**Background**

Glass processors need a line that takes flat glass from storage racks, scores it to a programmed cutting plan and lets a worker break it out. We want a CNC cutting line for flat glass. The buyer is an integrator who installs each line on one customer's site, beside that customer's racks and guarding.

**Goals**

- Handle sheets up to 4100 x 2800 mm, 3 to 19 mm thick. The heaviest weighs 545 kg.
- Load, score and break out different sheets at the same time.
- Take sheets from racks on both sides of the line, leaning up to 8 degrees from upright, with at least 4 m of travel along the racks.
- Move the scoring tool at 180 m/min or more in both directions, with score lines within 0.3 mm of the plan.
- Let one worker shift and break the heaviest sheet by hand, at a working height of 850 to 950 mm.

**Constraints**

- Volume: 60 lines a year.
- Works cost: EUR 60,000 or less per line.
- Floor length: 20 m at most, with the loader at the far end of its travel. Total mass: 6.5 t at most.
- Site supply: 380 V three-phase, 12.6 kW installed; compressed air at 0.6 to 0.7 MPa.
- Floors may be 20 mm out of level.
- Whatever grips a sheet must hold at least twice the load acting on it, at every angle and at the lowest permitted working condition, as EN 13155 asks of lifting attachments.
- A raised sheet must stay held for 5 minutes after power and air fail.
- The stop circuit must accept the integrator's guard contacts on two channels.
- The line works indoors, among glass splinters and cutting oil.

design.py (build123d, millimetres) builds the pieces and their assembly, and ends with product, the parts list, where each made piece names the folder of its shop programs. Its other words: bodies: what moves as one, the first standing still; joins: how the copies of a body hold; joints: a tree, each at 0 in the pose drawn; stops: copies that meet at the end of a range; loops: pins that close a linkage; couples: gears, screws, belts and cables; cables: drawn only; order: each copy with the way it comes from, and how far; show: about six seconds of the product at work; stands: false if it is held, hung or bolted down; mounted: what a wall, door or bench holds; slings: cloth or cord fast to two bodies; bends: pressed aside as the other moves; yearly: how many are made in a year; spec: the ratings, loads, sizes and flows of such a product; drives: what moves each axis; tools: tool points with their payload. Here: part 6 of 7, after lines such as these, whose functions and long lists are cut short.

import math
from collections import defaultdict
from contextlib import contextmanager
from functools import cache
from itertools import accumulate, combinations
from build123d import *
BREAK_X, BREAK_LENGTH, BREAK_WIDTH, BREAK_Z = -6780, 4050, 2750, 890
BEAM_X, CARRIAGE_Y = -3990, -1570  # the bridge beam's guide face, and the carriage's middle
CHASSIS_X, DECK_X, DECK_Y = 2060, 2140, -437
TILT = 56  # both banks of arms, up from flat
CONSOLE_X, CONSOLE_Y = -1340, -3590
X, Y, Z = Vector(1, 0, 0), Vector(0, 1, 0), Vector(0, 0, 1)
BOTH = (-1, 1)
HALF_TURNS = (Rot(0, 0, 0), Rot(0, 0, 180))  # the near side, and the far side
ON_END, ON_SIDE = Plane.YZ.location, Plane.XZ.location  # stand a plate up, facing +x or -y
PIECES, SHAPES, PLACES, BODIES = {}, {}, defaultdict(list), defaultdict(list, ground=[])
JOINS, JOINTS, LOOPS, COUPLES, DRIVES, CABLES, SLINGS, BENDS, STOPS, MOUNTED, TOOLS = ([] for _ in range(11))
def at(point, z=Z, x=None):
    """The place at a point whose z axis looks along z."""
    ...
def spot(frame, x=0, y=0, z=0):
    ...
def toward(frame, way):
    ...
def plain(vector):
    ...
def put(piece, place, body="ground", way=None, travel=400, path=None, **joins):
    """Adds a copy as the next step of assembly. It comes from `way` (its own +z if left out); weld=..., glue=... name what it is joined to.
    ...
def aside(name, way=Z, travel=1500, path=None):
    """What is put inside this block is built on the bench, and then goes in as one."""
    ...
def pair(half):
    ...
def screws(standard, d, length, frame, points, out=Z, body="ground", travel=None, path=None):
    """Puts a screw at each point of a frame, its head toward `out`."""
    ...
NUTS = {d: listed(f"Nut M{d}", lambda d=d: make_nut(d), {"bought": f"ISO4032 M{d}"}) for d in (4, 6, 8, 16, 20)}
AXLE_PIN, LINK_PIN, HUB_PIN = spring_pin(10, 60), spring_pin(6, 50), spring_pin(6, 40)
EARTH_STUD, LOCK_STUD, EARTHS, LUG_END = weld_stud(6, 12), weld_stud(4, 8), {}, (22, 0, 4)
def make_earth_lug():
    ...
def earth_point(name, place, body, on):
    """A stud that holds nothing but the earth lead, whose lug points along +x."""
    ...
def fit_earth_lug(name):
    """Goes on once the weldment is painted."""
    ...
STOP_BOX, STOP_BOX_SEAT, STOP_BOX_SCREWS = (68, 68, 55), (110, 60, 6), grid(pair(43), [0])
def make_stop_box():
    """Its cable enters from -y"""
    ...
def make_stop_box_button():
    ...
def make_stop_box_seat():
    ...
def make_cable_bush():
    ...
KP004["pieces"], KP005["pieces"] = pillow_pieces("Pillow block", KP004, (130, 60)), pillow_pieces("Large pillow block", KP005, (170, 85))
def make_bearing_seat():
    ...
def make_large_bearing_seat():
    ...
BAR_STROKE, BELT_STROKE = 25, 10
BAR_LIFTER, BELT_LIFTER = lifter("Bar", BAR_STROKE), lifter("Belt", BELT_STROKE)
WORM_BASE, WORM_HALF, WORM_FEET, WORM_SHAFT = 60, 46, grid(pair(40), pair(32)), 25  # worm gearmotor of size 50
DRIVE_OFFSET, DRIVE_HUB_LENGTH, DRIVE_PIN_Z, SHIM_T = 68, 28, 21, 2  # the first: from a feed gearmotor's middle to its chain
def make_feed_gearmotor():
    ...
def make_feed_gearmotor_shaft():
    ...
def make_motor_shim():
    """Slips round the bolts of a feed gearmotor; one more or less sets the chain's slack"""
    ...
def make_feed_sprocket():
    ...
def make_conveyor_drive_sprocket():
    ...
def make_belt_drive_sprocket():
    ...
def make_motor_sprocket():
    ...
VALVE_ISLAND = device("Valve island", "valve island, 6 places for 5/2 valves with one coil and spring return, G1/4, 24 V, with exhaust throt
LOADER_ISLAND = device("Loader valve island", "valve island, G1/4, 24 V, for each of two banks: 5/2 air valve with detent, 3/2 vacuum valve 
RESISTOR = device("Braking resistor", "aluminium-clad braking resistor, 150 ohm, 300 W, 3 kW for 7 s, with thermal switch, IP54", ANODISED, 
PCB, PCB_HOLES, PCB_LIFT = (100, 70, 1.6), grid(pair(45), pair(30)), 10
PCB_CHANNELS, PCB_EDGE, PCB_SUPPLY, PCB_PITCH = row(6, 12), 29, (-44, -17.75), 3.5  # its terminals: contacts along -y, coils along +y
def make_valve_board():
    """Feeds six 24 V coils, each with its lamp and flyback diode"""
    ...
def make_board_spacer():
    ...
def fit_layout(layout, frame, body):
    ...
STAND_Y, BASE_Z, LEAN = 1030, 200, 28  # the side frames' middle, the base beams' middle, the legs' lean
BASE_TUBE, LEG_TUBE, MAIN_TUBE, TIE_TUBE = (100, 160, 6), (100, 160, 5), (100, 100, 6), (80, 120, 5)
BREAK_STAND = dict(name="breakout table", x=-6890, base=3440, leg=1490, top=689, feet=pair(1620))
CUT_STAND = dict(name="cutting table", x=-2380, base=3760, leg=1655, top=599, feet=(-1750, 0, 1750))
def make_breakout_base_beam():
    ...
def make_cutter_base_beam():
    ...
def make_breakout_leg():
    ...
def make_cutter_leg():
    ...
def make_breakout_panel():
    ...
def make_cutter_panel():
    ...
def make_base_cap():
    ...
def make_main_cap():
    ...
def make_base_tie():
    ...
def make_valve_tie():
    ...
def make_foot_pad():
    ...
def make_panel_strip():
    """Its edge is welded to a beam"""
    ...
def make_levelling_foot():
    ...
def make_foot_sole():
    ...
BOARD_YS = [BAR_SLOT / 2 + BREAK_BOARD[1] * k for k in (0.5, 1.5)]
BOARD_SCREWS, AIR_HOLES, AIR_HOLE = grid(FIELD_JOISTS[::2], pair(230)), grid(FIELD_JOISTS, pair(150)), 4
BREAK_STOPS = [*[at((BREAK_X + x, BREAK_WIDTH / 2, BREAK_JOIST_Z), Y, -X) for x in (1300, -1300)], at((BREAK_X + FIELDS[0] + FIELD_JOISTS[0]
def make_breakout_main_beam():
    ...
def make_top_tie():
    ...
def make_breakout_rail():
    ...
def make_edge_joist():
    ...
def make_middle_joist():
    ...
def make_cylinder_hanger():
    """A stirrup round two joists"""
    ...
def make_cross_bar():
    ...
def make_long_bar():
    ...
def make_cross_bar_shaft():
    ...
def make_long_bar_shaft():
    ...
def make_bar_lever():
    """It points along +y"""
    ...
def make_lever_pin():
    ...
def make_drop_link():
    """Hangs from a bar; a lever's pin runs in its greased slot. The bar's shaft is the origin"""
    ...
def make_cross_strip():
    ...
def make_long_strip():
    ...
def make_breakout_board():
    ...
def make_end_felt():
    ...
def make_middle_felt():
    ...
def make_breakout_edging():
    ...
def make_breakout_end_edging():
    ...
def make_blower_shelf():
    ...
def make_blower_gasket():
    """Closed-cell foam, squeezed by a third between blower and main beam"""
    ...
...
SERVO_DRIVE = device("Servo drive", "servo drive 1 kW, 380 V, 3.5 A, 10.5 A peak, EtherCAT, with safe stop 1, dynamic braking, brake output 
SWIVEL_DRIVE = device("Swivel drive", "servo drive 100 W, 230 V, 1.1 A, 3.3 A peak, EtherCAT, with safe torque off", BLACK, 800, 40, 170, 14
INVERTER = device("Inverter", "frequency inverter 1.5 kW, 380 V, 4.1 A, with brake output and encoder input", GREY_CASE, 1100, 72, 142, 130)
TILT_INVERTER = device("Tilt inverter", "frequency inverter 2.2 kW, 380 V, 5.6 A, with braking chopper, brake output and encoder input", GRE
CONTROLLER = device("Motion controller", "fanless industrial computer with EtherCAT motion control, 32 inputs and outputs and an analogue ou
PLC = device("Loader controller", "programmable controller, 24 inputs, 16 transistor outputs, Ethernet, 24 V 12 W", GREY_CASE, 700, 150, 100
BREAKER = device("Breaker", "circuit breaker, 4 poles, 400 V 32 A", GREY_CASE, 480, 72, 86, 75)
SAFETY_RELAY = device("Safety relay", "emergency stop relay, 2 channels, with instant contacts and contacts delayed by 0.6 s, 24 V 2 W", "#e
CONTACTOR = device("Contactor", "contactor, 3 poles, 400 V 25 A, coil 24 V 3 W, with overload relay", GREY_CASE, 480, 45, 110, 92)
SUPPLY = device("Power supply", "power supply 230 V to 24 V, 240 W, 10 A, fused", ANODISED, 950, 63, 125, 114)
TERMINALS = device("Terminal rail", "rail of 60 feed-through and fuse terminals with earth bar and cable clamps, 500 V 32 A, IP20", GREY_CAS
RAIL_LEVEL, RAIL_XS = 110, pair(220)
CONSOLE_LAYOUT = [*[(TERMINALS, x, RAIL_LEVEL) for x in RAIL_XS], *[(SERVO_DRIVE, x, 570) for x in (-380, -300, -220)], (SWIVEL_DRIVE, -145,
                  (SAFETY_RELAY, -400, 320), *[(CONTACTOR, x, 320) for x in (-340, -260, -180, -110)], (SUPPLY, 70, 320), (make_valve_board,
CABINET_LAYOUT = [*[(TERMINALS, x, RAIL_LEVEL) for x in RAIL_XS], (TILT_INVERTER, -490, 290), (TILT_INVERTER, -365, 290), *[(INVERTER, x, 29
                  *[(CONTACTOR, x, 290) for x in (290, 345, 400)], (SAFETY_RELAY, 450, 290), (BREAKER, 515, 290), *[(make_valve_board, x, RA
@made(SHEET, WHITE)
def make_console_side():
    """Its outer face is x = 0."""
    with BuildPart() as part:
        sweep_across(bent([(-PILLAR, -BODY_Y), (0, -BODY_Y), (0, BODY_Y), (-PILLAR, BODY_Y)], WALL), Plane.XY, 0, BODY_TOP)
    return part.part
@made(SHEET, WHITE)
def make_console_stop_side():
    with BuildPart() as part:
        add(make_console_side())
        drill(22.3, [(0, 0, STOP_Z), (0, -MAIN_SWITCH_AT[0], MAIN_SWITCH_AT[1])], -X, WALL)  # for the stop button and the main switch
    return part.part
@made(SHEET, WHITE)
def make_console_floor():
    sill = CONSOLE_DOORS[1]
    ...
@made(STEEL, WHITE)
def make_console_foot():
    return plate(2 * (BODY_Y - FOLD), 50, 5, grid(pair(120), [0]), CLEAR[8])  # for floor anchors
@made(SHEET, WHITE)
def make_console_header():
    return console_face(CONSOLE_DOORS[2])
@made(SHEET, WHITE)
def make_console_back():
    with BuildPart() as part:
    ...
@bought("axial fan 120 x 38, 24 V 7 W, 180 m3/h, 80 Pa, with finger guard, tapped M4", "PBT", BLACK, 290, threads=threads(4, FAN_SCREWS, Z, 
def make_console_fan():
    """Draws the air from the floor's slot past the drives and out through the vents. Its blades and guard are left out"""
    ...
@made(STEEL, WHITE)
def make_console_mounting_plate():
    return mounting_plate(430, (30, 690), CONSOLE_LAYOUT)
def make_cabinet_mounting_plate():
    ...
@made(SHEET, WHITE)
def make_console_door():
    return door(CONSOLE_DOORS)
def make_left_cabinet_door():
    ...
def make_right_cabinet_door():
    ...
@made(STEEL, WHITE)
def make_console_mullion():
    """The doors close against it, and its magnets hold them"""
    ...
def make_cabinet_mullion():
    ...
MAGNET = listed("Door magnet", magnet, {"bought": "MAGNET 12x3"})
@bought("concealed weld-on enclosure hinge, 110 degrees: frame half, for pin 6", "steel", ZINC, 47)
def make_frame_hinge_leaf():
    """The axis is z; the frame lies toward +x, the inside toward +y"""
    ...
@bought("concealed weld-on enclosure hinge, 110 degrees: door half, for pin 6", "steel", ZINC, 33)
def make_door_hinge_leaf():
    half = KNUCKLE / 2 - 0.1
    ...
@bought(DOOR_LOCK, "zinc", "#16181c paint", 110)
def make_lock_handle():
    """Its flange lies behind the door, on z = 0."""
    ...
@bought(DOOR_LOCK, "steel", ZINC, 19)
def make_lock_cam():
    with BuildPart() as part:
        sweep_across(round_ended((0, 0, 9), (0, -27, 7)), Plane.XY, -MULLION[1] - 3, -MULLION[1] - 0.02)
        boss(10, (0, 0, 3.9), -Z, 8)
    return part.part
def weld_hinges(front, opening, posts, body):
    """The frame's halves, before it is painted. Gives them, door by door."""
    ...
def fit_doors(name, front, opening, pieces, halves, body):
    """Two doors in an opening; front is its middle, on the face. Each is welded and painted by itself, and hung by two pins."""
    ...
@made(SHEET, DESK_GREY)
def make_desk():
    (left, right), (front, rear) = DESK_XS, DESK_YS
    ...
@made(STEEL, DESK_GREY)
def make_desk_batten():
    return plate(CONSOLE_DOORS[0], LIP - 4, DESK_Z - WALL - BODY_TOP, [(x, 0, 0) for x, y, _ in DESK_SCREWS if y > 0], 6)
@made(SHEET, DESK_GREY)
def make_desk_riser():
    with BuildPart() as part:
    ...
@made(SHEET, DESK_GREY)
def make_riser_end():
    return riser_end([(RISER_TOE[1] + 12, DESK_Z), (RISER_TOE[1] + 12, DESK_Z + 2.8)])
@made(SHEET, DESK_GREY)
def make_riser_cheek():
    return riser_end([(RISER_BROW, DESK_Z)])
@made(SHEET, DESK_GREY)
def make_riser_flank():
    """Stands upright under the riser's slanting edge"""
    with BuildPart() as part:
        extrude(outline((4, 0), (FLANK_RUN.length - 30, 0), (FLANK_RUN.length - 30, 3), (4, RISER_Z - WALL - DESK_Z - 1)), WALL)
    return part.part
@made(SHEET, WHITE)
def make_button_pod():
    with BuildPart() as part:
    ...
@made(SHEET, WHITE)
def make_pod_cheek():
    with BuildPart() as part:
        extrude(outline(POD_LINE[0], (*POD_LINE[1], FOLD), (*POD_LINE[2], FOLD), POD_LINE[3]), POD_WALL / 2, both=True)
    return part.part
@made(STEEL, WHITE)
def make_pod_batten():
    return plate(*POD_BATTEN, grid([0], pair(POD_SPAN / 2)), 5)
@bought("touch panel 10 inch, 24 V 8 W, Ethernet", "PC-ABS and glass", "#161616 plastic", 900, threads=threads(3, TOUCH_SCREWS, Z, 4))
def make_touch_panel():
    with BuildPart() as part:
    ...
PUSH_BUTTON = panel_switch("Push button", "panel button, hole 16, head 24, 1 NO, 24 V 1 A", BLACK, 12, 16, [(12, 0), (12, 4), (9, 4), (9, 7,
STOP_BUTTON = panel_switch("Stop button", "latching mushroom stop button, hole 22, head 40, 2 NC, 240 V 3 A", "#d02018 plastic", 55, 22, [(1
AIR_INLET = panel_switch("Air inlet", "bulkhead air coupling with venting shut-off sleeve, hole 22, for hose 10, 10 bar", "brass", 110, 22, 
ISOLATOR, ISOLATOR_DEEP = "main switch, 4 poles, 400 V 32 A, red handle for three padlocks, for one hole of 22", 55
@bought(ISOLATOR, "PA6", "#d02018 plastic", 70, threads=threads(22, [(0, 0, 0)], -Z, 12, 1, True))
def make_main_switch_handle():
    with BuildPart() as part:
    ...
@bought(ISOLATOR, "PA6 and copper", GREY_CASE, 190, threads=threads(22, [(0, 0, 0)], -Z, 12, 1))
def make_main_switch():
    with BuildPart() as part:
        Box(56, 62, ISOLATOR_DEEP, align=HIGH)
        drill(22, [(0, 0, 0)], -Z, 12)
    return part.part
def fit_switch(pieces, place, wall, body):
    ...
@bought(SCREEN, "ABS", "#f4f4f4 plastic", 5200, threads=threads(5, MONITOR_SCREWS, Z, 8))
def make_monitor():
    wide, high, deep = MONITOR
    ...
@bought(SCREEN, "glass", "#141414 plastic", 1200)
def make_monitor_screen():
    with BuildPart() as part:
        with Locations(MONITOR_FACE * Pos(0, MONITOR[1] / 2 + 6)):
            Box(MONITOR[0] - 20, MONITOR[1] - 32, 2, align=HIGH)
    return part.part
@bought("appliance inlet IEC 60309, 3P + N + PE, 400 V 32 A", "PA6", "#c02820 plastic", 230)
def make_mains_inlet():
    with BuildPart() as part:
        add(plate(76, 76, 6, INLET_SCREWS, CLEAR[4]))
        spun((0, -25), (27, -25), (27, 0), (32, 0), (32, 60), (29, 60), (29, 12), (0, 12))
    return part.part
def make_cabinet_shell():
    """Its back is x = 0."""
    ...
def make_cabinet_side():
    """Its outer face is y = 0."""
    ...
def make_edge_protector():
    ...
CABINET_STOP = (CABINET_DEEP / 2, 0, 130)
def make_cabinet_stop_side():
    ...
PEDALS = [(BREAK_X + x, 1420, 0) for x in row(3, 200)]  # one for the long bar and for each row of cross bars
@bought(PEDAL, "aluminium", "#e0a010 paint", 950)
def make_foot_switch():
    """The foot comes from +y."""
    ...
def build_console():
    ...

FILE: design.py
def build_cabinet(deck="approach"):
    middle = CABINET * Pos(0, 0, sum(CABINET_ZS) / 2)
    front = middle * Pos(CABINET_DEEP) * ON_END
    with aside("cabinet", X, 500):
        shell = put(make_cabinet_shell, CABINET, deck)
        put(make_cabinet_mounting_plate, CABINET_PLATE, deck, weld=shell)
        put(make_cabinet_mullion, front * Pos(0, 0, -WALL), deck, path=[-X * 10, Y * 800], weld=shell)
        sides = [put(piece, middle * Rot(turn, 0, 0) * Pos(0, CABINET_HALF), deck, Y * s, weld=shell) for piece, turn, s in ((make_cabinet_side, 180, -1), (make_cabinet_stop_side, 0, 1))]
        hinges = weld_hinges(front, CABINET_DOORS, sides, deck)
        earth_point("cabinet", CABINET * at((150, WALL - CABINET_HALF, CABINET_ZS[1] - 90), Y, -Z), deck, sides[0])
        fit_earth_lug("cabinet")
        put(make_cable_bush, CABINET * Pos(WALL, *RESISTOR_WAY) * ON_END, deck, travel=30, press=shell)
        for y in pair(sum(MOUTH) / 2):
            put(make_edge_protector, CABINET * Pos(WALL, y, DECK_Z) * ON_END, deck, path=[X * 200, -Y * math.copysign(100, y), X * 100], glue=shell)
        fit_layout(CABINET_LAYOUT, CABINET_PLATE, deck)
        fit_switch(STOP_BUTTON, middle * Pos(0, CABINET_HALF) * at(CABINET_STOP, Y), WALL, deck)
    screws("ISO4762", 5, 8, CABINET * Pos(WALL, 0, DECK_Z), CABINET_BOLTS, X, deck, 300)
    fit_doors("cabinet", front, CABINET_DOORS, (make_left_cabinet_door, make_right_cabinet_door), hinges, deck)

# ================================================================ Cables and hoses
POWER, MOTOR_LEAD, SIGNAL, AIR, OIL, EARTH = "black rubber", "#e07020 plastic", "grey plastic", "#2f6fd0 plastic", "clear", "#9ab830 plastic"
CORES = ("#c02820 plastic", "#2040b0 plastic")
FLOOR_Z, TERMINAL_Z = 9, PCB_LIFT + PCB[2] + 6


def way(body, points, across=(0, 0, 0), frame=Pos(), radius=0):
    """Corners of a cable's way on one body; cables that share it lie side by side along `across`."""
    return [(body, spot(frame, *p), toward(frame, across), radius) for p in points]


def lane(corners, offset):
    return [(body, point + across * offset, across, radius) for body, point, across, radius in corners]


def cable(d, finish, *ways):
    """A cable along these ways, its corners rounded to four diameters."""
    corners = [corner for w in ways for corner in w]
    runs = [b[1] - a[1] for a, b in zip(corners, corners[1:])]
    through = [(corners[0][0], corners[0][1], runs[0])]
    for (body, point, _, radius), before, after in zip(corners[1:], runs, runs[1:]):
        back = (radius or 4 * d) * math.tan(math.radians(before.get_angle(after)) / 2)
        for p, run in ((point - before.normalized() * back, before), (point + after.normalized() * back, after)):
            if (p - through[-1][1]).dot(run.normalized()) > 1:
                through.append((body, p, run))
    if (corners[-1][1] - through[-1][1]).dot(runs[-1].normalized()) > 1:
        through.append((corners[-1][0], corners[-1][1], runs[-1]))
    CABLES.append(dict(d=d, finish=finish, through=[[body, plain(p), plain(run.normalized())] for body, p, run in through]))


def chain_way(piece, fixed, moving):
    """Through a cable chain, from its fixed end to its moving end."""
    place, r = PLACES[piece.title][-1], piece.radius
    return (way(fixed, [(piece.lower, 0, -r)], Y, place) + way(fixed, [(-r, 0, -r), (-r, 0, r)], Y, place, r - 1) + way(moving, [(piece.upper, 0, r)], Y, place))


def two_cores(body, points, frame, across=X):
    for finish, offset in zip(CORES, pair(PCB_PITCH / 2)):
        cable(1.5, finish, lane(way(body, points, across, frame), offset))


def earth_lead(name, *ways):
    """A protective earth lead along these ways to the stud of that name."""
    body, place = EARTHS[name]
    cable(4, EARTH, *ways, way(body, [Vector(LUG_END) + X * 35, LUG_END], frame=place))


def wire_plate(layout, frame, body):
    """Each device's leads run down in front of the others to the terminal rails."""
    top = RAIL_LEVEL + 10
    cable(10, POWER, way(body, [(-50, top, 48), (-50, top, 95), (50, top, 95), (50, top, 48)], frame=frame))
    for piece, x, y in layout[2:]:
        if piece is make_valve_board:
            for u, v in [PCB_SUPPLY, *[(u, v) for u in PCB_CHANNELS for v in pair(PCB_EDGE)]]:
                end = (max(-330, min(x, 330)) + u, RAIL_LEVEL + v / 2)
                two_cores(body, [(x + u, y + v, TERMINAL_Z), (x + u, y + v, 75 + v / 4), (*end, 75 + v / 4), (*end, 48)], frame, Y if (u, v) == PCB_SUPPLY else X)
        else:
            rail, start, front = max(-400, min(x, 400)), (x, y - 0.4 * piece.size[1]), 205 if y > 400 else 180
            cable(6, SIGNAL, way(body, [(*start, 0.85 * piece.size[2]), (*start, front), (rail, top, front), (rail, top, 48)], frame=frame))


def wire_console():
    """Gives the way from a terminal, by its number, over the floor to the cutting table's near side, toward its left end."""
    wire_plate(CONSOLE_LAYOUT, CONSOLE_PLATE, "ground")
    local = lambda *points: way("ground", points, frame=CONSOLE)
    face, sill = BODY_Y - WALL - STANDOFF, CONSOLE_DOORS[1]
    (y, z), back = MAIN_SWITCH_AT, WALL + ISOLATOR_DEEP - BODY_X
    cable(16, POWER, local((INLET_AT[0], BODY_Y - 25, INLET_AT[1]), (INLET_AT[0], y, INLET_AT[1]), (-200, y, INLET_AT[1]), (-330, y, z + 15), (back, y, z + 15)))
    cable(16, POWER, local((back, y, z - 15), (-330, y, z - 15), (150, y - 10, sill + 345), (INLET_AT[0], y - 10, sill + 345), (INLET_AT[0], face - 75, sill + 345)))
    cable(6, SIGNAL, local((44 - BODY_X, 0, STOP_Z), (-430, -10, STOP_Z), (-430, -30, sill + 345), (-400, face - 112, sill + 345)))
    bar = lambda x, *onward: way("ground", [(x, RAIL_LEVEL - 15, 48), (x, RAIL_LEVEL - 15, 110), *onward], frame=CONSOLE_PLATE)
    earth_lead("console", bar(-320))
    earth_lead("desk", bar(-35, (-20, RAIL_LEVEL, 225), (-20, 800, 225)))
    for s, side in zip(BOTH, ("left", "right")):
        earth_lead(f"console {side} door", bar(s * 400, (s * 420, 150, 240), (s * 420, 330, 240)))
    corner, front = (FAN_AT[0] - 42, FAN_AT[1] - sill - 54), FAN[2] - STANDOFF
    two_cores("ground", [(*corner, front), (*corner, 205), (corner[0], RAIL_LEVEL + 10, 205), (corner[0], RAIL_LEVEL + 10, 48)], CONSOLE_PLATE)  # the fan's
    computer = sill + 655
    cable(7, POWER, local((MONITOR_AT[0] + 15, face - 25, computer), (MONITOR_AT[0], MONITOR_AT[1] + MONITOR_LEAD, RISER_Z)))
    for x, y, low, d in [(0, TOUCH_Y - 20, -22, 6), *[(x, y, -32, 3) for x, y, _ in BUTTONS]]:
        end = spot(Pos(POD_AT) * POD_FACE, x, y, low)
        cable(d, SIGNAL, local((240 + x / 4, face - 50, computer), (240 + x / 4, face - 50, 900), (end.X, end.Y, 900), end))

    def trunk(k):
        x = -300 + 14 * k + 100 * (k > 18)
        drop = way("ground", [(x, face - 30, sill + RAIL_LEVEL - 25), (x, face - 30, FLOOR_Z)], frame=CONSOLE)
        return drop + lane(way("ground", [(CONSOLE_X - 300, CONSOLE_Y + 330, FLOOR_Z), (-3900, -1200, FLOOR_Z), (-3900, -900, FLOOR_Z)], X), 17 * k - 120)
    return trunk


def wire_tables(trunk):
    ground = lambda *points: way("ground", points)
    islands = [Vector(stand["x"], 0, BASE_Z + TIE_TUBE[1] / 2) for stand in (BREAK_STAND, CUT_STAND)]
    turn_left = lambda k, y: trunk(k) + ground((trunk(k)[-1][1].X, y, FLOOR_Z))
    for k, s in enumerate(BOTH):
        x, y = BREAK_X - s * 180, s * (STAND_Y - 130 - 75)
        cable(10, POWER, turn_left(k, -700 + 20 * k), ground((x, -700 + 20 * k, FLOOR_Z)), *[ground((x, y - s * 125, FLOOR_Z))] * k, ground((x, y - s * 125, 468), (x, y, 468)))
    for k, island in enumerate(islands):
        y = -500 + 300 * k
        cable(8, SIGNAL, turn_left(2 + 13 * k, y), ground((island.X + 120, y, FLOOR_Z), (island.X + 120, -60, FLOOR_Z), (island.X + 120, -60, island.Z + 40), (island.X + 33, -60, island.Z + 40)))
    for k, (stand, island) in enumerate(zip((BREAK_STAND, CUT_STAND), islands)):
        y = -460 + 160 * k
        earth_lead(stand["name"], turn_left(13 + k, y), ground((island.X + 110, y, FLOOR_Z), (island.X + 110, -300, island.Z + 4)))
    for k, (x, y, _) in enumerate(PEDALS):
        cable(5, SIGNAL, ground((x, y - 85, 15), (x, 300 + 15 * k, 15), (islands[0].X - 90, 40 + 15 * k, 15), (islands[0].X - 90, 40 + 15 * k, 300), (islands[0].X - 33, 40 + 15 * k, 300)))
    glands = [spot(place, u, -STOP_BOX[1] / 2, STOP_BOX_SEAT[2] + 42) for place in BREAK_STOPS for u in pair(12)]  # the stop buttons are in series
    under = [Vector(p.X, p.Y, 740) for p in glands]
    cable(6, SIGNAL, turn_left(18, 1150), ground((under[0].X, 1150, FLOOR_Z), (under[0].X, 1150, 740), under[0], glands[0]))
    cable(6, SIGNAL, ground(glands[1], under[1], under[2], glands[2]))
    cable(6, SIGNAL, ground(glands[3], under[3], (under[4].X, under[3].Y, 740), under[4], glands[4]))
    box = PLACES["Feed gearmotor"][0] * Pos(WORM_BASE + 95, 0, 155)
    cable(10, POWER, turn_left(3, box.position.Y), ground((box.position.X, box.position.Y, FLOOR_Z), box.position))

    inlet = way("ground", [(AIR_INLET_AT[0], BODY_Y - 44, AIR_INLET_AT[1]), (AIR_INLET_AT[0], -100, AIR_INLET_AT[1]), (AIR_INLET_AT[0], -100, 190), (-62, 0, 190), (-62, 100, 190)], frame=CONSOLE)
    cable(10, AIR, inlet, way("ground", [(-62, 100, FLOOR_Z)], frame=CONSOLE), turn_left(17, -160)[2:], ground((islands[1].X - 120, -160, FLOOR_Z), islands[1] + Vector(-120, -60, 40), islands[1] + Vector(-33, -60, 40)))
    for island, name, low, stroke in zip(islands, ("Bar cylinder", "Belt cylinder"), (600, 480), (BAR_STROKE, BELT_STROKE)):
        for k, place in enumerate(PLACES[name]):
            for side, z, out in zip(BOTH, (14, 36 + stroke), (130, 150)):  # under and over the piston
                port = island + Vector(12 * side, 13 * k - 55, 80)
                inward = min(BOTH, key=lambda s: (spot(place, s) - port).length)
                face, before = (spot(place, inward * x, -25, z) for x in (81, out))
                cable(8, AIR, ground(port, (port.X, port.Y, low + 5 * side), (before.X, before.Y, low + 5 * side), before, face))
    cable(10, AIR, ground(islands[0] + Vector(0, 100, 30), islands[0] + Vector(0, 180, 30), islands[0] + Vector(130, 220, 30), (islands[0].X + 250, 250, FLOOR_Z), (islands[1].X - 250, 250, FLOOR_Z), islands[1] + Vector(-150, 60, 40), islands[1] + Vector(-33, 60, 40)))
    return ground(islands[1] + Vector(33, 60, 40), islands[1] + Vector(200, 60, 40), (islands[1].X + 200, 300, FLOOR_Z))


def wire_bridge(trunk, air):
    bridge, carriage, lift = "bridge", "carriage", "tool lift"
    low, high, rise, riser = X_CHAIN_TOP - 2 * X_CHAIN.radius - CHAIN_HIGH / 2, X_CHAIN_TOP - CHAIN_HIGH / 2, TRUCK_X + 85, TRUCK_X - 20
    chain_in = way("ground", [(-2000, 700, FLOOR_Z)], X) + way("ground", [(-2000, X_CHAIN_Y, FLOOR_Z), (-2000, X_CHAIN_Y, low)], Y) + chain_way(X_CHAIN, "ground", bridge)[:-1] + way(bridge, [(rise, X_CHAIN_Y, high)], Y)
    duct = way(bridge, [(rise - 15, X_CHAIN_Y, 865), (riser, X_CHAIN_Y, 895), (riser, X_CHAIN_Y, 1010)], Y)
    socket = motor_socket("Near bridge motor", X_CASE, NEAR_CASE_AT)
    cable(10, MOTOR_LEAD, trunk(4), lane(chain_in + duct, 1), way(bridge, [(TRUCK_X, socket.Y, 1010), socket]))
    socket = motor_socket("Far bridge motor", X_CASE, FAR_CASE_AT)
    cable(10, MOTOR_LEAD, trunk(5), lane(chain_in, 11), way(bridge, [(rise, socket.Y, 695), (socket.X, socket.Y, 695), socket]))
    *near, far = (spot(place, 0, 0, 18) for place in PLACES["Long switch"])
    for k, back in enumerate(near):
        x = riser + 25 * (back.X > TRUCK_X)
        cable(4, SIGNAL, trunk(6 + k), lane(chain_in + duct, 18 + 4 * k), way(bridge, [(x, -X_CHAIN_Y, 1010), (x, -X_CHAIN_Y, 885), (back.X, -X_CHAIN_Y, 885), (back.X, -X_CHAIN_Y, back.Z), back]))
    cable(4, SIGNAL, trunk(19), lane(chain_in, 26), way(bridge, [(far.X, X_CHAIN_Y + 26, 700), (far.X, X_CHAIN_Y + 26, far.Z), far]))
    gland = spot(BRIDGE_STOP_BOX, 0, -STOP_BOX[1] / 2, 30)
    cable(5, SIGNAL, trunk(20), lane(chain_in, 31), way(bridge, [(rise, X_CHAIN_Y + 31, 720), (gland.X, gland.Y, 880), gland]))
    earth_lead("bridge", trunk(16), lane(chain_in + duct[:-1], -6), way(bridge, [(riser, 1700, 915)]))

    head, top, over = Pos(0, CARRIAGE_Y), PLATE_ZS[1] + SHELF_T2, 1255
    onto = lambda body, *points: way(body, points, frame=head)
    outlet = (way(bridge, [(Y_CHAIN_X, 1400, 1010), (Y_CHAIN_X + 5, TRAY_OUTLET, 1010), (Y_CHAIN_X + 5, TRAY_OUTLET, TRAY_TOP + CHAIN_HIGH / 2)], -X) + chain_way(Y_CHAIN, bridge, carriage)[:-1]
              + way(carriage, [(Y_CHAIN_X, 20, Y_CHAIN_TOP - CHAIN_HIGH / 2)], -X - Y, head))
    upstream = lambda start, offset: start + lane(chain_in + duct, offset - 21) + lane(outlet, offset)
    socket = motor_socket("Carriage motor", Y_CASE, Y_CASE_AT) - head.position
    cable(9, MOTOR_LEAD, upstream(trunk(8), 2.5), onto(carriage, (-4050, -15, over), (socket.X, socket.Y, over), socket))
    lead_z = HEAD_ZS[1] - 60
    cable(6, MOTOR_LEAD, upstream(trunk(9), 10), onto(carriage, (-4060, -25, over), (-4142, -131.5, over), (-4142, -131.5, 1060)), onto(lift, (-4142, -125, lead_z), (HEAD_X, -118, lead_z), (HEAD_X, SWIVEL_Y - 28, lead_z)))
    board = Vector(*SHELF_LAYOUT[-1][1:], top + TERMINAL_Z)
    splice = Vector(board.X, board.Y - 60, over - 10)  # where the control cable's sheath ends
    cable(7, SIGNAL, upstream(trunk(10), -5.5), onto(carriage, (splice.X + 40, splice.Y, splice.Z), splice))
    sensing, switching = PCB_CHANNELS[:3], PCB_CHANNELS[4:]  # a sensor's contact feeds a controller's input; a controller's contact feeds a coil
    for u, v in [PCB_SUPPLY, *[(u, PCB_EDGE) for u in sensing], *[(u, -PCB_EDGE) for u in switching]]:
        two_cores(carriage, [splice, (board.X + u, board.Y + v, splice.Z), board + Vector(u, v)], head, Y if (u, v) == PCB_SUPPLY else X)
    tank, regulator, oil_valve, valve = (Vector(x, y, top) for _, x, y in SHELF_LAYOUT[:4])
    cable(4, SIGNAL, onto(carriage, splice, (splice.X, -20, 1292), (regulator.X - 10, regulator.Y + 15, 1292), regulator + Vector(-10, 15, 62)))  # three screened cores: supply and set point
    cable(6, AIR, upstream(air, -12), onto(carriage, (Y_CHAIN_X + 12, valve.Y, top + 28), valve + Vector(10, 0, 28)))
    cable(4, AIR, onto(carriage, valve + Z * 40, valve + Z * 80, regulator + Vector(10, 0, 80), regulator + Vector(10, 0, 62)))  # only the air that presses passes the regulator
    piston = Vector(HEAD_X + ROD_AT[0], ROD_AT[1], CYLINDER_Z + 70)
    cable(4, AIR, onto(carriage, regulator + Vector(-10, -5, 62), regulator + Vector(-10, -5, 90), (piston.X, piston.Y, top + 90), piston))
    cable(4, AIR, onto(carriage, valve + Vector(-10, 8, 34), (-3915, valve.Y + 8, top + 34), (-3935, valve.Y + 8, 1275), (piston.X, valve.Y + 8, 1275), (piston.X, valve.Y + 8, CYLINDER_Z + 10), piston + Vector(0, 20, -60)))
    inputs = [onto(carriage, board + Vector(u, -PCB_EDGE), (board.X + u, board.Y - PCB_EDGE, splice.Z - 8)) for u in sensing]
    cable(3, SIGNAL, inputs[0], onto(carriage, (HEAD_X + FINDER_AT[0], FINDER_AT[1], splice.Z - 8)), onto(lift, (HEAD_X + FINDER_AT[0], FINDER_AT[1], HEAD_ZS[1] + DECK_T + 18)))
    cable(3, SIGNAL, inputs[1], onto(carriage, (tank.X, -20, splice.Z - 8), tank + Vector(0, 32, splice.Z - 8 - top)))
    for y, z, _ in CARRIAGE_SWITCHES:  # the two limit switches share a channel
        back = PLATE_X - PLATE_T - 18
        cable(3, SIGNAL, inputs[2], onto(carriage, (-4165, 40, splice.Z - 8), (-4165, 1.2 * y, 1215), (-4165, 1.2 * y, z), (back - 30, y, z), (back, y, z)))
    for u, (end, deep) in zip(switching[::-1], ((valve + Y * 15, 40), (oil_valve + Y * 15, 40))):
        start = board + Vector(u, PCB_EDGE)
        two_cores(carriage, [start, (start.X, start.Y, 1286), (end.X, end.Y, 1286), end + Z * deep], head)
    cable(3, OIL, onto(carriage, tank + Vector(10, 32, 10), (tank.X + 10, -35, top + 10), (oil_valve.X, -35, top + 10), oil_valve + Vector(0, 25, 10)))
    cable(3, OIL, onto(carriage, oil_valve + Vector(0, 25, 22), (oil_valve.X, -28, top + 22), (HEAD_X, -28, top + 22), (HEAD_X, -20, 1190), (HEAD_X, 0, STEM_TOP + 30), (HEAD_X, 0, STEM_TOP - HEAD_STROKE - 25)))  # it ends in the stem's bore, which slides and turns on it

def wire_loader(trunk, air):
    deck, chassis = "approach", "loader travel"
    wire_plate(CABINET_LAYOUT, CABINET_PLATE, deck)
    on_deck = lambda *points, turn=HALF_TURNS[0]: way(deck, points, frame=DECK * turn)
    place, r = PLACES["Loader cable chain"][-1].position, FLOOR_CHAIN.radius
    end, x, low = place.X + FLOOR_CHAIN.lower + 250, DECK_CHAIN_AT.X, DECK_CHAIN_AT.Z - DECK_CHAIN.radius
    floor = way("ground", [(-1500, 700, FLOOR_Z), (end, 700, FLOOR_Z)], -Y) + way("ground", [(end, FLOOR_CHAIN_Y, place.Z - r)], Y) + chain_way(FLOOR_CHAIN, "ground", chassis)[:-1]
    knee, under = TOW_AT.X + TOW_FOOT[0] - 10, TOW_AT.Z - 25  # they follow the switch bracket's underside
    towed = [(u, FLOOR_CHAIN_Y, z) for u, z in ((knee - TOW_RISE, place.Z + r), (knee, under), (x - 110, under), (x - 110, 270))]
    across = way(chassis, towed, Y) + way(chassis, [(x, 750, 270), (x, 600, low)], -X)
    deck_chain = chain_way(DECK_CHAIN, chassis, deck)[:-1] + way(deck, [(x, DECK_Y + SIDE_Y, DECK_CHAIN_AT.Z + DECK_CHAIN.radius - 8)], -X)

    def duct(s, start, level):
        """Along inside the near (-1) or far (1) deck side, from start into the cabinet."""
        y, z = s * sum(MOUTH) / 2, DECK_Z + level
        return on_deck((start, y, z), (DECK_HALF + 110, y, z))

    def to_rail(s, k):
        y, z = s * (395 - 16 * k), CABINET_ZS[0] + RAIL_LEVEL - 15
        return on_deck((DECK_HALF + 150, y, z), (DECK_HALF + WALL + STANDOFF + 41, y, z))

    def outward(s, hole, level, k):
        """From a terminal to the inside of a deck side's cable way."""
        return to_rail(s, k)[::-1] + duct(s, hole, level)[::-1]

    rise = lambda offset, level: on_deck((x - DECK_X - offset, SIDE_Y, DECK_Z + level), (-500, sum(MOUTH) / 2, DECK_Z + level))
    cable(14, POWER, trunk(11), lane(floor + across + deck_chain, 0), rise(0, 30), duct(1, 0, 30), to_rail(1, 0))
    cable(7, SIGNAL, trunk(12), lane(floor + across + deck_chain, 11), rise(11, 44), duct(1, 0, 44), to_rail(1, 1))
    island = Vector(DECK_TIES[-1], ISLAND_Y, DECK_TOP)
    drop, way_x = island.X - 75, CABLE_WAY

    def from_island(k, upper=False):
        """Each bank has its own row of ports."""
        u, y, z = drop - 8 - 12 * upper, island.Y + 85 - 17 * k, island.Z + 30 + 25 * upper
        return on_deck((island.X - 33, y, z), (u, y, z), (u, y, DECK_Z + 10 * upper), (way_x + 60, y, DECK_Z))

    cable(10, AIR, air, lane(floor + across + deck_chain, -14), rise(-14, 0), on_deck((way_x + 10, sum(MOUTH) / 2, DECK_Z + 10), (way_x + 10, 500, DECK_Z + 10)), from_island(0)[::-1][1:])
    box = spot(PLACES["Travel gearmotor"][0], WORM_BASE * TRAVEL_SCALE + 95, 105, 50 * TRAVEL_SCALE)

    def to_chassis(k, level, beside, offset):
        """From a terminal down through the deck side's bush and the deck's cable chain."""
        u, v = x - DECK_X + beside[0], SIDE_Y + beside[1]
        return outward(1, -500, level, k) + on_deck((u, v, DECK_Z + level), (u, v, 395)) + lane(deck_chain[:-1], offset)[::-1] + way(chassis, [(x - offset, 300, low)])

    cable(8, POWER, to_chassis(2, -22, (-8, 13), 19), way(chassis, [(x - 19, 450, 270), (x + 200, 700, 270), (x + 300, 700, box.Z), (box.X, 700, box.Z), box]))
    switch = spot(PLACES["Switch bracket"][0] * Pos(HOME_SWITCH), 0, 0, 18)
    cable(4, SIGNAL, to_chassis(7, -42, (0, -15), -22), way(chassis, [(x + 21, 750, 250), (switch.X, switch.Y, 250), switch]))
    earth_lead("chassis", to_chassis(8, -47, (6, 14), 26), way(chassis, [(x - 26, 1000, low), (x + 50, 1150, SILL_Z)]))
    earth_lead("deck", outward(1, way_x, 18, 9), on_deck((way_x, 480, DECK_Z + 18), (1515, 480, DECK_Z + 18), (1515, 480, DECK_TOP + 4)))
    bar = lambda y, *onward: way(deck, [(y, RAIL_LEVEL - 15, 48), (y, RAIL_LEVEL - 15, 190), *onward], frame=CABINET_PLATE)
    earth_lead("cabinet", bar(-235, (-585, 95, 170)))
    for s, side in zip(BOTH, ("left", "right")):
        earth_lead(f"cabinet {side} door", bar(s * 405, (s * 600, 120, 195), (s * 615, 190, 205)))
    for s, turn in zip((1, -1), HALF_TURNS):  # the near bank's gearmotor is reached from the far side, and the other way round
        cable(10, POWER, outward(s, s * way_x - 4, -16, 3), on_deck((way_x, 530, DECK_Z - 16), (way_x, 530, 665), (560, GEARBOX_AT.Y + 325, 665), (GEARBOX_AT.X + 55, GEARBOX_AT.Y + 325, 665), turn=turn))
    over = on_deck((-way_x, 530, DECK_Z - 14), (-way_x, 530, 740))
    cable(8, POWER, outward(1, -way_x - 4, -14, 4), over, on_deck((-700, -PUMP_AT[1], 740), (-450, -PUMP_AT[1], 740), (-450, -PUMP_AT[1], BED_TOP + 205)))
    cable(8, POWER, outward(1, -way_x + 8, -6, 5), on_deck((12 - way_x, 520, DECK_Z - 6), (12 - way_x, 520, 752), (-700, 143, 752), (-480, 143, 752), (-480, 143, 640), (-270, 143, 640), (APPROACH_AT[0], 200, 555), (APPROACH_AT[0], APPROACH_AT[1] + 115, 555)))
    feed = (FEED_AT[0] + WORM_BASE + 95, FEED_AT[1] - DRIVE_OFFSET - 38)
    cable(8, POWER, outward(-1, way_x + 6, 12, 4), on_deck((way_x + 10, -550, DECK_Z + 12), (feed[0], -550, DECK_Z + 12), (feed[0], -550, 610), (*feed, 610)))
    cable(8, SIGNAL, outward(1, way_x + 12, 0, 6), on_deck((way_x + 18, 520, DECK_Z)), from_island(1)[::-1][1:])
    suction = spot(HALF_TURNS[1] * Pos(PUMP_AT), *PUMP_INLET)
    (left, right), (south, north), z = (CHASSIS_X - DECK_X + u for u in pair(CARRIER_X)), (TANK_PORT_Y + v for v in pair(26)), DECK_UNDER + TANK_TEE_Z
    cable(10, AIR, on_deck(suction, (suction.X, suction.Y, 725), (-700, suction.Y, 725), (-way_x - 12, 300, 680), (-way_x - 12, 300, z), (left, 300, z), (left, south, z)))
    cable(10, AIR, on_deck((left, north, z), (left, 520, z), (-950, 450, z), (-way_x - 12, 450, DECK_Z), (-way_x - 12, 668, DECK_Z), (way_x - 12, 668, DECK_Z), (way_x - 12, 500, DECK_Z), (930, 520, z), (right, 520, z), (right, north, z)))
    port_y = from_island(2)[0][1].Y - DECK_Y
    cable(10, AIR, on_deck((right, south, z), (right, port_y, z), (1200, port_y, z), (1300, port_y, DECK_Z)), from_island(2)[::-1][1:])
    for k, (_, y) in enumerate(TIE_LAYOUT[1:]):
        (v, w), lead = RESISTOR_WAY, Vector(DECK_TIES[-1], y - 0.4 * RESISTOR.size[1], DECK_TOP + 0.85 * RESISTOR.size[2])
        w += 9 - 18 * k
        cable(7, POWER, to_rail(-1, 6 + k)[::-1], on_deck((DECK_HALF + 150, v, 440), (DECK_HALF + 150, v, w), (lead.X, v, w), (lead.X, lead.Y, 630), lead))
    stop = spot(Pos(DECK_HALF, CABINET_HALF, sum(CABINET_ZS) / 2), *CABINET_STOP)
    cable(6, SIGNAL, on_deck(stop - Y * 44, (stop.X + 40, 570, stop.Z), (stop.X + 60, 450, stop.Z), (DECK_HALF + WALL + STANDOFF + 112, 450, 630)))

    for side, turn in zip(("near", "far"), HALF_TURNS):
        tilt, beam = f"{side} tilt", DECK * turn * Pos(0, PIVOT_Y, PIVOT_Z) * Rot(TILT, 0, 0) * Pos(0, *BEAM_AT)
        on_beam = lambda body, *points: way(body, points, frame=beam)

        def feed_line(k, arm, x, rise):
            """From the valve island out through the deck's side, with a loop to the beam, along it to x and up into an arm. None passes the tilt rod."""
            s, hole, beside, z = (-1 if side == "near" else 1), way_x * (1 if arm == 2 else -1), 9.5 * (k % 3 - 1), DECK_Z + 9.5 * (k // 3 - 1)
            entry, u, y = way_x + beside, hole - s * beside, 62 + 9 * (k % 5)
            inside = from_island(3 + k) + on_deck((entry + 50, 100, 395), (entry + 50, -100, 395), (entry, -250, z)) if s < 0 else from_island(3 + k, True)[:3] + on_deck((entry, 450, z))
            if s * hole > 0:
                inside += on_deck((entry, s * SIDE_Y, z), (-s * u, s * SIDE_Y, z))
            return inside + on_deck((u, -800, z), (u, -860, 400), (u, -940, 450), turn=turn) + on_beam(tilt, (u, y, -56), (ARM_XS[arm] + x, y, -56), (ARM_XS[arm] + x, 105, rise))

        for k, (arm, x, port) in enumerate([(arm, x, port) for arm in (0, 2) for x, port in zip(pair(20), REACH_PORTS)]):
            cylinder = sideways(beam * Pos(ARM_XS[arm]), 0, CYLINDER_FOOT, UPPER_PIVOT + LEVER_TAIL - CYLINDER_FOOT)
            cable(8, AIR, feed_line(k + 3 * (arm > 0), arm, x, 60), way(f"{side} cylinder {arm + 1}", [(-60, 112, x), (port[0], 112, 0), (port[0], port[1] + LOCK_VALVE_HIGH, 0)], frame=cylinder))
        slack = lambda x: on_beam(tilt, (x, 230, 0), (x, 230, 70), (x, 95, 70))  # a loop inside the arm, which pays out as the cups reach
        for arm, (k, x_arm) in enumerate(zip((2, 3, 7), ARM_XS)):
            bar, z = f"{side} cup bar {arm + 1}", BAR_FACE + STEM_END + TEE_Z
            cable(8, AIR, feed_line(k, arm, 0, 0), slack(x_arm), on_beam(bar, (x_arm, 95, z), (x_arm, CUP_YS[0] - 22, z)))
            for a, b in zip(CUP_YS, CUP_YS[1:]):
                cable(8, AIR, on_beam(bar, (x_arm, a + 22, z), (x_arm, b - 22, z)))
        cable(4, SIGNAL, feed_line(4, 1, 20, 0), slack(ARM_XS[1] + 20), on_beam(f"{side} cup bar 2", (ARM_XS[1] + 20, 115, 145), (ARM_XS[1] + 12, FEELER_Y, 145), (ARM_XS[1], FEELER_Y, BAR_FACE - ARM_T - 18)))


# ================================================================ The line
build_breakout_table()
build_carriage(build_bridge(build_cutting_table()))
build_deck(build_chassis(build_track()))
build_cabinet()
build_console()
TRUNK = wire_console()
AIR_MAIN = wire_tables(TRUNK)
wire_bridge(TRUNK, AIR_MAIN)
wire_loader(TRUNK, AIR_MAIN)

CROSS_BARS = [j["name"] for j in JOINTS if j["name"].endswith("cross bar")]
SHOW = [
    {"move": {"loader travel": 1200, "approach": -240, "near tilt": 42, "far tilt": -TILT}, "seconds": 1.2},  # to the rack
    {"move": {"near reach": 30, "near tilt": 42, "far tilt": -TILT}, "seconds": 0.4},  # the cups take a sheet
    {"move": {"loader travel": 600, "approach": 100, "near tilt": -15}, "seconds": 0.8},
    {"move": {"loader travel": 0, "approach": -DECK_Y, "near tilt": -TILT}, "seconds": 0.7},  # it is laid flat, in line with the table
    {"move": {"near reach": 0, "near tilt": -TILT, "far tilt": -TILT, "belt lift": BELT_STROKE}, "seconds": 0.4},  # and let down onto the wheels
    {"move": {"conveyor": -1080, "belts": -1270}, "seconds": 0.9, "steady": True},
    {"move": {"belt lift": 0, "bridge": 3300, "carriage": 350}, "seconds": 0.9},
    {"move": {"tool lift": -24.5, "tool swivel": 90}, "seconds": 0.2},  # on glass 6 thick
    {"move": {"carriage": 2800}, "seconds": 0.8},
    {"move": {"tool swivel": 180}, "seconds": 0.15},
    {"move": {"bridge": 300}, "seconds": 0.9},
    {"move": {"tool lift": 0}, "seconds": 0.15},
    {"move": {"long bar": BAR_STROKE, "bridge": 0, "carriage": 0}, "seconds": 0.8},
    {"move": {"long bar": 0, **dict.fromkeys(CROSS_BARS, BAR_STROKE)}, "seconds": 0.4},
    {"move": {**dict.fromkeys(CROSS_BARS, 0), "near tilt": 0, "far tilt": 0, "approach": 0}, "seconds": 1},
]
AIR_FLOAT = {"of": "air", "bar": 0.026, "in": [BREAK_X, -STAND_Y, BREAK_STAND["top"] - 15], "out": [BREAK_X, -BOARD_YS[0] - AIR_HOLES[1][1], BREAK_Z - 1], "bore": 3}
SPEC = {"grams": 5500000, "volts": 380, "watts": 12600, "flows": [AIR_FLOAT]}

if __name__ == "__main__":
    assembly = Compound(children=[
        *[place * SHAPES["Nut M4"]() for place in PLACES["Nut M4"]],  # Nut M4
        *[place * SHAPES["Nut M6"]() for place in PLACES["Nut M6"]],  # Nut M6
        *[place * SHAPES["Nut M8"]() for place in PLACES["Nut M8"]],  # Nut M8
        *[place * SHAPES["Nut M16"]() for place in PLACES["Nut M16"]],  # Nut M16
        *[place * SHAPES["Nut M20"]() for place in PLACES["Nut M20"]],  # Nut M20
        *[place * SHAPES["Spring pin 10x60"]() for place in PLACES["Spring pin 10x60"]],  # Spring pin 10x60
        *[place * SHAPES["Spring pin 6x50"]() for place in PLACES["Spring pin 6x50"]],  # Spring pin 6x50
        *[place * SHAPES["Spring pin 6x40"]() for place in PLACES["Spring pin 6x40"]],  # Spring pin 6x40
        *[place * SHAPES["Weld stud M6x12"]() for place in PLACES["Weld stud M6x12"]],  # Weld stud M6x12
        *[place * SHAPES["Weld stud M4x8"]() for place in PLACES["Weld stud M4x8"]],  # Weld stud M4x8
        *[place * make_earth_lug() for place in PLACES["Earth lug"]],  # Earth lug
        *[place * make_stop_box() for place in PLACES["Stop box"]],  # Stop box
        *[place * make_stop_box_button() for place in PLACES["Stop box button"]],  # Stop box button
        *[place * make_stop_box_seat() for place in PLACES["Stop box seat"]],  # Stop box seat
        *[place * make_cable_bush() for place in PLACES["Cable bush"]],  # Cable bush
        *[place * SHAPES["Pillow block"]() for place in PLACES["Pillow block"]],  # Pillow block
        *[place * SHAPES["Pillow block ring"]() for place in PLACES["Pillow block ring"]],  # Pillow block ring
        *[place * SHAPES["Large pillow block"]() for place in PLACES["Large pillow block"]],  # Large pillow block
        *[place * SHAPES["Large pillow block ring"]() for place in PLACES["Large pillow block ring"]],  # Large pillow block ring
        *[place * make_bearing_seat() for place in PLACES["Bearing seat"]],  # Bearing seat
        *[place * make_large_bearing_seat() for place in PLACES["Large bearing seat"]],  # Large bearing seat
        *[place * SHAPES["Bar cylinder"]() for place in PLACES["Bar cylinder"]],  # Bar cylinder
        *[place * SHAPES["Bar cylinder plate"]() for place in PLACES["Bar cylinder plate"]],  # Bar cylinder plate
        *[place * SHAPES["Belt cylinder"]() for place in PLACES["Belt cylinder"]],  # Belt cylinder
        *[place * SHAPES["Belt cylinder plate"]() for place in PLACES["Belt cylinder plate"]],  # Belt cylinder plate
        *[place * make_feed_gearmotor() for place in PLACES["Feed gearmotor"]],  # Feed gearmotor
        *[place * make_feed_gearmotor_shaft() for place in PLACES["Feed gearmotor shaft"]],  # Feed gearmotor shaft
        *[place * make_motor_shim() for place in PLACES["Motor shim"]],  # Motor shim
        *[place * make_feed_sprocket() for place in PLACES["Feed sprocket"]],  # Feed sprocket
        *[place * make_conveyor_drive_sprocket() for place in PLACES["Conveyor drive sprocket"]],  # Conveyor drive sprocket
        *[place * make_belt_drive_sprocket() for place in PLACES["Belt drive sprocket"]],  # Belt drive sprocket
        *[place * make_motor_sprocket() for place in PLACES["Motor sprocket"]],  # Motor sprocket
        *[place * SHAPES["Valve island"]() for place in PLACES["Valve island"]],  # Valve island
        *[place * SHAPES["Loader valve island"]() for place in PLACES["Loader valve island"]],  # Loader valve island
        *[place * SHAPES["Braking resistor"]() for place in PLACES["Braking resistor"]],  # Braking resistor
        *[place * make_valve_board() for place in PLACES["Valve board"]],  # Valve board
        *[place * make_board_spacer() for place in PLACES["Board spacer"]],  # Board spacer
        *[place * make_breakout_base_beam() for place in PLACES["Breakout base beam"]],  # Breakout base beam
        *[place * make_cutter_base_beam() for place in PLACES["Cutter base beam"]],  # Cutter base beam
        *[place * make_breakout_leg() for place in PLACES["Breakout leg"]],  # Breakout leg
        *[place * make_cutter_leg() for place in PLACES["Cutter leg"]],  # Cutter leg
        *[place * make_breakout_panel() for place in PLACES["Breakout panel"]],  # Breakout panel
        *[place * make_cutter_panel() for place in PLACES["Cutter panel"]],  # Cutter panel
        *[place * make_base_cap() for place in PLACES["Base cap"]],  # Base cap
        *[place * make_main_cap() for place in PLACES["Main cap"]],  # Main cap
        *[place * make_base_tie() for place in PLACES["Base tie"]],  # Base tie
        *[place * make_valve_tie() for place in PLACES["Valve tie"]],  # Valve tie
        *[place * make_foot_pad() for place in PLACES["Foot pad"]],  # Foot pad
        *[place * make_panel_strip() for place in PLACES["Panel strip"]],  # Panel strip
        *[place * make_levelling_foot() for place in PLACES["Levelling foot"]],  # Levelling foot
        *[place * make_foot_sole() for place in PLACES["Foot sole"]],  # Foot sole
        *[place * make_breakout_main_beam() for place in PLACES["Breakout main beam"]],  # Breakout main beam
        *[place * make_top_tie() for place in PLACES["Top tie"]],  # Top tie
        *[place * make_breakout_rail() for place in PLACES["Breakout rail"]],  # Breakout rail
        *[place * make_edge_joist() for place in PLACES["Edge joist"]],  # Edge joist
        *[place * make_middle_joist() for place in PLACES["Middle joist"]],  # Middle joist
        *[place * make_cylinder_hanger() for place in PLACES["Cylinder hanger"]],  # Cylinder hanger
        *[place * make_cross_bar() for place in PLACES["Cross bar"]],  # Cross bar
        *[place * make_long_bar() for place in PLACES["Long bar"]],  # Long bar
        *[place * make_cross_bar_shaft() for place in PLACES["Cross bar shaft"]],  # Cross bar shaft
        *[place * make_long_bar_shaft() for place in PLACES["Long bar shaft"]],  # Long bar shaft
        *[place * make_bar_lever() for place in PLACES["Bar lever"]],  # Bar lever
        *[place * make_lever_pin() for place in PLACES["Lever pin"]],  # Lever pin
        *[place * make_drop_link() for place in PLACES["Drop link"]],  # Drop link
        *[place * make_cross_strip() for place in PLACES["Cross strip"]],  # Cross strip
        *[place * make_long_strip() for place in PLACES["Long strip"]],  # Long strip
        *[place * make_breakout_board() for place in PLACES["Breakout board"]],  # Breakout board
        *[place * make_end_felt() for place in PLACES["End felt"]],  # End felt
        *[place * make_middle_felt() for place in PLACES["Middle felt"]],  # Middle felt
        *[place * make_breakout_edging() for place in PLACES["Breakout edging"]],  # Breakout edging
        *[place * make_breakout_end_edging() for place in PLACES["Breakout end edging"]],  # Breakout end edging
        *[place * make_blower_shelf() for place in PLACES["Blower shelf"]],  # Blower shelf
        *[place * make_blower_gasket() for place in PLACES["Blower gasket"]],  # Blower gasket
        *[place * make_blower() for place in PLACES["Blower"]],  # Blower
        *[place * make_cutter_main_beam() for place in PLACES["Cutter main beam"]],  # Cutter main beam
        *[place * make_cutter_joist() for place in PLACES["Cutter joist"]],  # Cutter joist
        *[place * make_stringer() for place in PLACES["Stringer"]],  # Stringer
        *[place * make_guide_girder() for place in PLACES["Guide girder"]],  # Guide girder
        *[place * make_bearing_stub() for place in PLACES["Bearing stub"]],  # Bearing stub
        *[place * make_cylinder_seat() for place in PLACES["Cylinder seat"]],  # Cylinder seat
        *[place * make_lift_beam() for place in PLACES["Lift beam"]],  # Lift beam
        *[place * make_lift_post() for place in PLACES["Lift post"]],  # Lift post
        *[place * make_belt_runner() for place in PLACES["Belt runner"]],  # Belt runner
        *[place * make_belt_shaft() for place in PLACES["Belt shaft"]],  # Belt shaft
        *[place * make_belt_pulley() for place in PLACES["Belt pulley"]],  # Belt pulley
        *[place * make_belt_idler() for place in PLACES["Belt idler"]],  # Belt idler
        *[place * make_belt_idler_sleeve() for place in PLACES["Belt idler sleeve"]],  # Belt idler sleeve
        *[place * make_idler_pin() for place in PLACES["Idler pin"]],  # Idler pin
        *[place * make_take_up_cheek() for place in PLACES["Take up cheek"]],  # Take up cheek
        *[place * make_conveyor_belt() for place in PLACES["Conveyor belt"]],  # Conveyor belt
        *[place * SHAPES["Belt drive chain"]() for place in PLACES["Belt drive chain"]],  # Belt drive chain
        *[place * make_belt_motor_seat() for place in PLACES["Belt motor seat"]],  # Belt motor seat
        *[place * make_cutter_board() for place in PLACES["Cutter board"]],  # Cutter board
        *[place * make_cutter_felt() for place in PLACES["Cutter felt"]],  # Cutter felt
        *[place * make_side_edging() for place in PLACES["Side edging"]],  # Side edging
        *[place * make_end_edging() for place in PLACES["End edging"]],  # End edging
        *[place * make_end_rail() for place in PLACES["End rail"]],  # End rail
        *[place * make_lead_in_ramp() for place in PLACES["Lead in ramp"]],  # Lead in ramp
        *[place * SHAPES["Bridge rail"]() for place in PLACES["Bridge rail"]],  # Bridge rail
        *[place * SHAPES["Bridge guide block"]() for place in PLACES["Bridge guide block"]],  # Bridge guide block
        *[place * SHAPES["Carriage rail"]() for place in PLACES["Carriage rail"]],  # Carriage rail
        *[place * SHAPES["Carriage guide block"]() for place in PLACES["Carriage guide block"]],  # Carriage guide block
        *[place * SHAPES["Head rail"]() for place in PLACES["Head rail"]],  # Head rail
        *[place * SHAPES["Head guide block"]() for place in PLACES["Head guide block"]],  # Head guide block
        *[place * make_bridge_rack() for place in PLACES["Bridge rack"]],  # Bridge rack
        *[place * make_carriage_rack() for place in PLACES["Carriage rack"]],  # Carriage rack
        *[place * SHAPES["Bridge rail seat"]() for place in PLACES["Bridge rail seat"]],  # Bridge rail seat
        *[place * SHAPES["Bridge rack seat"]() for place in PLACES["Bridge rack seat"]],  # Bridge rack seat
        *[place * SHAPES["Carriage rail seat"]() for place in PLACES["Carriage rail seat"]],  # Carriage rail seat
        *[place * SHAPES["Carriage rack seat"]() for place in PLACES["Carriage rack seat"]],  # Carriage rack seat
        *[place * SHAPES["Bridge pinion"]() for place in PLACES["Bridge pinion"]],  # Bridge pinion
        *[place * SHAPES["Carriage pinion"]() for place in PLACES["Carriage pinion"]],  # Carriage pinion
        *[place * make_near_bridge_motor() for place in PLACES["Near bridge motor"]],  # Near bridge motor
        *[place * make_near_bridge_motor_shaft() for place in PLACES["Near bridge motor shaft"]],  # Near bridge motor shaft
        *[place * make_far_bridge_motor() for place in PLACES["Far bridge motor"]],  # Far bridge motor
        *[place * make_far_bridge_motor_shaft() for place in PLACES["Far bridge motor shaft"]],  # Far bridge motor shaft
        *[place * make_carriage_motor() for place in PLACES["Carriage motor"]],  # Carriage motor
        *[place * make_carriage_motor_shaft() for place in PLACES["Carriage motor shaft"]],  # Carriage motor shaft
        *[place * make_swivel_motor() for place in PLACES["Swivel motor"]],  # Swivel motor
        *[place * make_swivel_motor_shaft() for place in PLACES["Swivel motor shaft"]],  # Swivel motor shaft
        *[place * make_long_switch() for place in PLACES["Long switch"]],  # Long switch
        *[place * make_short_switch() for place in PLACES["Short switch"]],  # Short switch
        *[place * make_glass_sensor() for place in PLACES["Glass sensor"]],  # Glass sensor
        *[place * SHAPES["Bridge shock absorber"]() for place in PLACES["Bridge shock absorber"]],  # Bridge shock absorber
        *[place * SHAPES["Carriage shock absorber"]() for place in PLACES["Carriage shock absorber"]],  # Carriage shock absorber
        *[place * make_limit_cam() for place in PLACES["Limit cam"]],  # Limit cam
        *[place * SHAPES["Table cable chain"]() for place in PLACES["Table cable chain"]],  # Table cable chain
        *[place * SHAPES["Bridge cable chain"]() for place in PLACES["Bridge cable chain"]],  # Bridge cable chain
        *[place * make_truck_plate() for place in PLACES["Truck plate"]],  # Truck plate
        *[place * make_cover_front() for place in PLACES["Cover front"]],  # Cover front
        *[place * make_right_cover_side() for place in PLACES["Right cover side"]],  # Right cover side
        *[place * make_left_cover_side() for place in PLACES["Left cover side"]],  # Left cover side
        *[place * make_cover_neck() for place in PLACES["Cover neck"]],  # Cover neck
        *[place * make_end_stop() for place in PLACES["End stop"]],  # End stop
        *[place * make_truck_striker() for place in PLACES["Truck striker"]],  # Truck striker
        *[place * make_carriage_stop() for place in PLACES["Carriage stop"]],  # Carriage stop
        *[place * make_carriage_striker() for place in PLACES["Carriage striker"]],  # Carriage striker
        *[place * make_bridge_beam() for place in PLACES["Bridge beam"]],  # Bridge beam
        *[place * make_beam_lug() for place in PLACES["Beam lug"]],  # Beam lug
        *[place * make_lug_shim() for place in PLACES["Lug shim"]],  # Lug shim
        *[place * make_near_bridge_tray() for place in PLACES["Near bridge tray"]],  # Near bridge tray
        *[place * make_far_bridge_tray() for place in PLACES["Far bridge tray"]],  # Far bridge tray
        *[place * make_bridge_end_plate() for place in PLACES["Bridge end plate"]],  # Bridge end plate
        *[place * make_chain_trough() for place in PLACES["Chain trough"]],  # Chain trough
        *[place * make_chain_anchor() for place in PLACES["Chain anchor"]],  # Chain anchor
        *[place * make_trough_arm() for place in PLACES["Trough arm"]],  # Trough arm
        *[place * make_chain_hanger() for place in PLACES["Chain hanger"]],  # Chain hanger
        *[place * make_carriage_plate() for place in PLACES["Carriage plate"]],  # Carriage plate
        *[place * make_head_body() for place in PLACES["Head body"]],  # Head body
        *[place * make_head_deck() for place in PLACES["Head deck"]],  # Head deck
        *[place * make_tool_stem() for place in PLACES["Tool stem"]],  # Tool stem
        *[place * make_bearing_spacer() for place in PLACES["Bearing spacer"]],  # Bearing spacer
        *[place * SHAPES["Stem bearing outer ring"]() for place in PLACES["Stem bearing outer ring"]],  # Stem bearing outer ring
        *[place * SHAPES["Stem bearing inner ring"]() for place in PLACES["Stem bearing inner ring"]],  # Stem bearing inner ring
        *[place * make_wheel_holder() for place in PLACES["Wheel holder"]],  # Wheel holder
        *[place * make_scoring_wheel() for place in PLACES["Scoring wheel"]],  # Scoring wheel
        *[place * make_climbing_wheel_stud() for place in PLACES["Climbing wheel stud"]],  # Climbing wheel stud
        *[place * make_climbing_wheel() for place in PLACES["Climbing wheel"]],  # Climbing wheel
        *[place * make_stem_pulley() for place in PLACES["Stem pulley"]],  # Stem pulley
        *[place * make_motor_pulley() for place in PLACES["Motor pulley"]],  # Motor pulley
        *[place * make_swivel_belt() for place in PLACES["Swivel belt"]],  # Swivel belt
        *[place * make_head_cylinder() for place in PLACES["Head cylinder"]],  # Head cylinder
        *[place * make_head_cylinder_rod() for place in PLACES["Head cylinder rod"]],  # Head cylinder rod
        *[place * make_far_hood_side() for place in PLACES["Far hood side"]],  # Far hood side
        *[place * make_near_hood_side() for place in PLACES["Near hood side"]],  # Near hood side
        *[place * make_hood_top() for place in PLACES["Hood top"]],  # Hood top
        *[place * make_hood_bracket() for place in PLACES["Hood bracket"]],  # Hood bracket
        *[place * make_hood_back() for place in PLACES["Hood back"]],  # Hood back
        *[place * make_hood_window() for place in PLACES["Hood window"]],  # Hood window
        *[place * SHAPES["Head valve"]() for place in PLACES["Head valve"]],  # Head valve
        *[place * SHAPES["Head regulator"]() for place in PLACES["Head regulator"]],  # Head regulator
        *[place * SHAPES["Oil tank"]() for place in PLACES["Oil tank"]],  # Oil tank
        *[place * make_carriage_shelf() for place in PLACES["Carriage shelf"]],  # Carriage shelf
        *[place * make_chain_spacer() for place in PLACES["Chain spacer"]],  # Chain spacer
        *[place * make_chain_seat() for place in PLACES["Chain seat"]],  # Chain seat
        *[place * SHAPES["Loader cable chain"]() for place in PLACES["Loader cable chain"]],  # Loader cable chain
        *[place * SHAPES["Deck cable chain"]() for place in PLACES["Deck cable chain"]],  # Deck cable chain
        *[place * make_floor_rail() for place in PLACES["Floor rail"]],  # Floor rail
        *[place * make_sole_plate() for place in PLACES["Sole plate"]],  # Sole plate
        *[place * make_rail_clip() for place in PLACES["Rail clip"]],  # Rail clip
        *[place * make_wheel_chock() for place in PLACES["Wheel chock"]],  # Wheel chock
        *[place * make_chock_buffer() for place in PLACES["Chock buffer"]],  # Chock buffer
        *[place * make_chassis_striker() for place in PLACES["Chassis striker"]],  # Chassis striker
        *[place * make_trough_foot() for place in PLACES["Trough foot"]],  # Trough foot
        *[place * make_home_flag() for place in PLACES["Home flag"]],  # Home flag
        *[place * make_track_tube() for place in PLACES["Track tube"]],  # Track tube
        *[place * make_track_cap() for place in PLACES["Track cap"]],  # Track cap
        *[place * make_upper_track() for place in PLACES["Upper track"]],  # Upper track
        *[place * make_lower_track() for place in PLACES["Lower track"]],  # Lower track
        *[place * make_track_buffer() for place in PLACES["Track buffer"]],  # Track buffer
        *[place * make_track_stop() for place in PLACES["Track stop"]],  # Track stop
        *[place * make_stop_buffer() for place in PLACES["Stop buffer"]],  # Stop buffer
        *[place * make_chassis_sill() for place in PLACES["Chassis sill"]],  # Chassis sill
        *[place * SHAPES["Axle bearing"]() for place in PLACES["Axle bearing"]],  # Axle bearing
        *[place * SHAPES["Axle bearing ring"]() for place in PLACES["Axle bearing ring"]],  # Axle bearing ring
        *[place * SHAPES["Crank bearing"]() for place in PLACES["Crank bearing"]],  # Crank bearing
        *[place * SHAPES["Crank bearing ring"]() for place in PLACES["Crank bearing ring"]],  # Crank bearing ring
        *[place * make_wheel_cheek() for place in PLACES["Wheel cheek"]],  # Wheel cheek
        *[place * make_wheel_lid() for place in PLACES["Wheel lid"]],  # Wheel lid
        *[place * make_rail_wheel() for place in PLACES["Rail wheel"]],  # Rail wheel
        *[place * make_axle() for place in PLACES["Axle"]],  # Axle
        *[place * make_travel_gearmotor() for place in PLACES["Travel gearmotor"]],  # Travel gearmotor
        *[place * make_travel_gearmotor_shaft() for place in PLACES["Travel gearmotor shaft"]],  # Travel gearmotor shaft
        *[place * make_travel_torque_arm() for place in PLACES["Travel torque arm"]],  # Travel torque arm
        *[place * make_torque_arm_bush() for place in PLACES["Torque arm bush"]],  # Torque arm bush
        *[place * make_torque_arm_lug() for place in PLACES["Torque arm lug"]],  # Torque arm lug
        *[place * make_rack_beam() for place in PLACES["Rack beam"]],  # Rack beam
        *[place * SHAPES["Approach pinion"]() for place in PLACES["Approach pinion"]],  # Approach pinion
        *[place * make_approach_rack() for place in PLACES["Approach rack"]],  # Approach rack
        *[place * make_chain_bracket() for place in PLACES["Chain bracket"]],  # Chain bracket
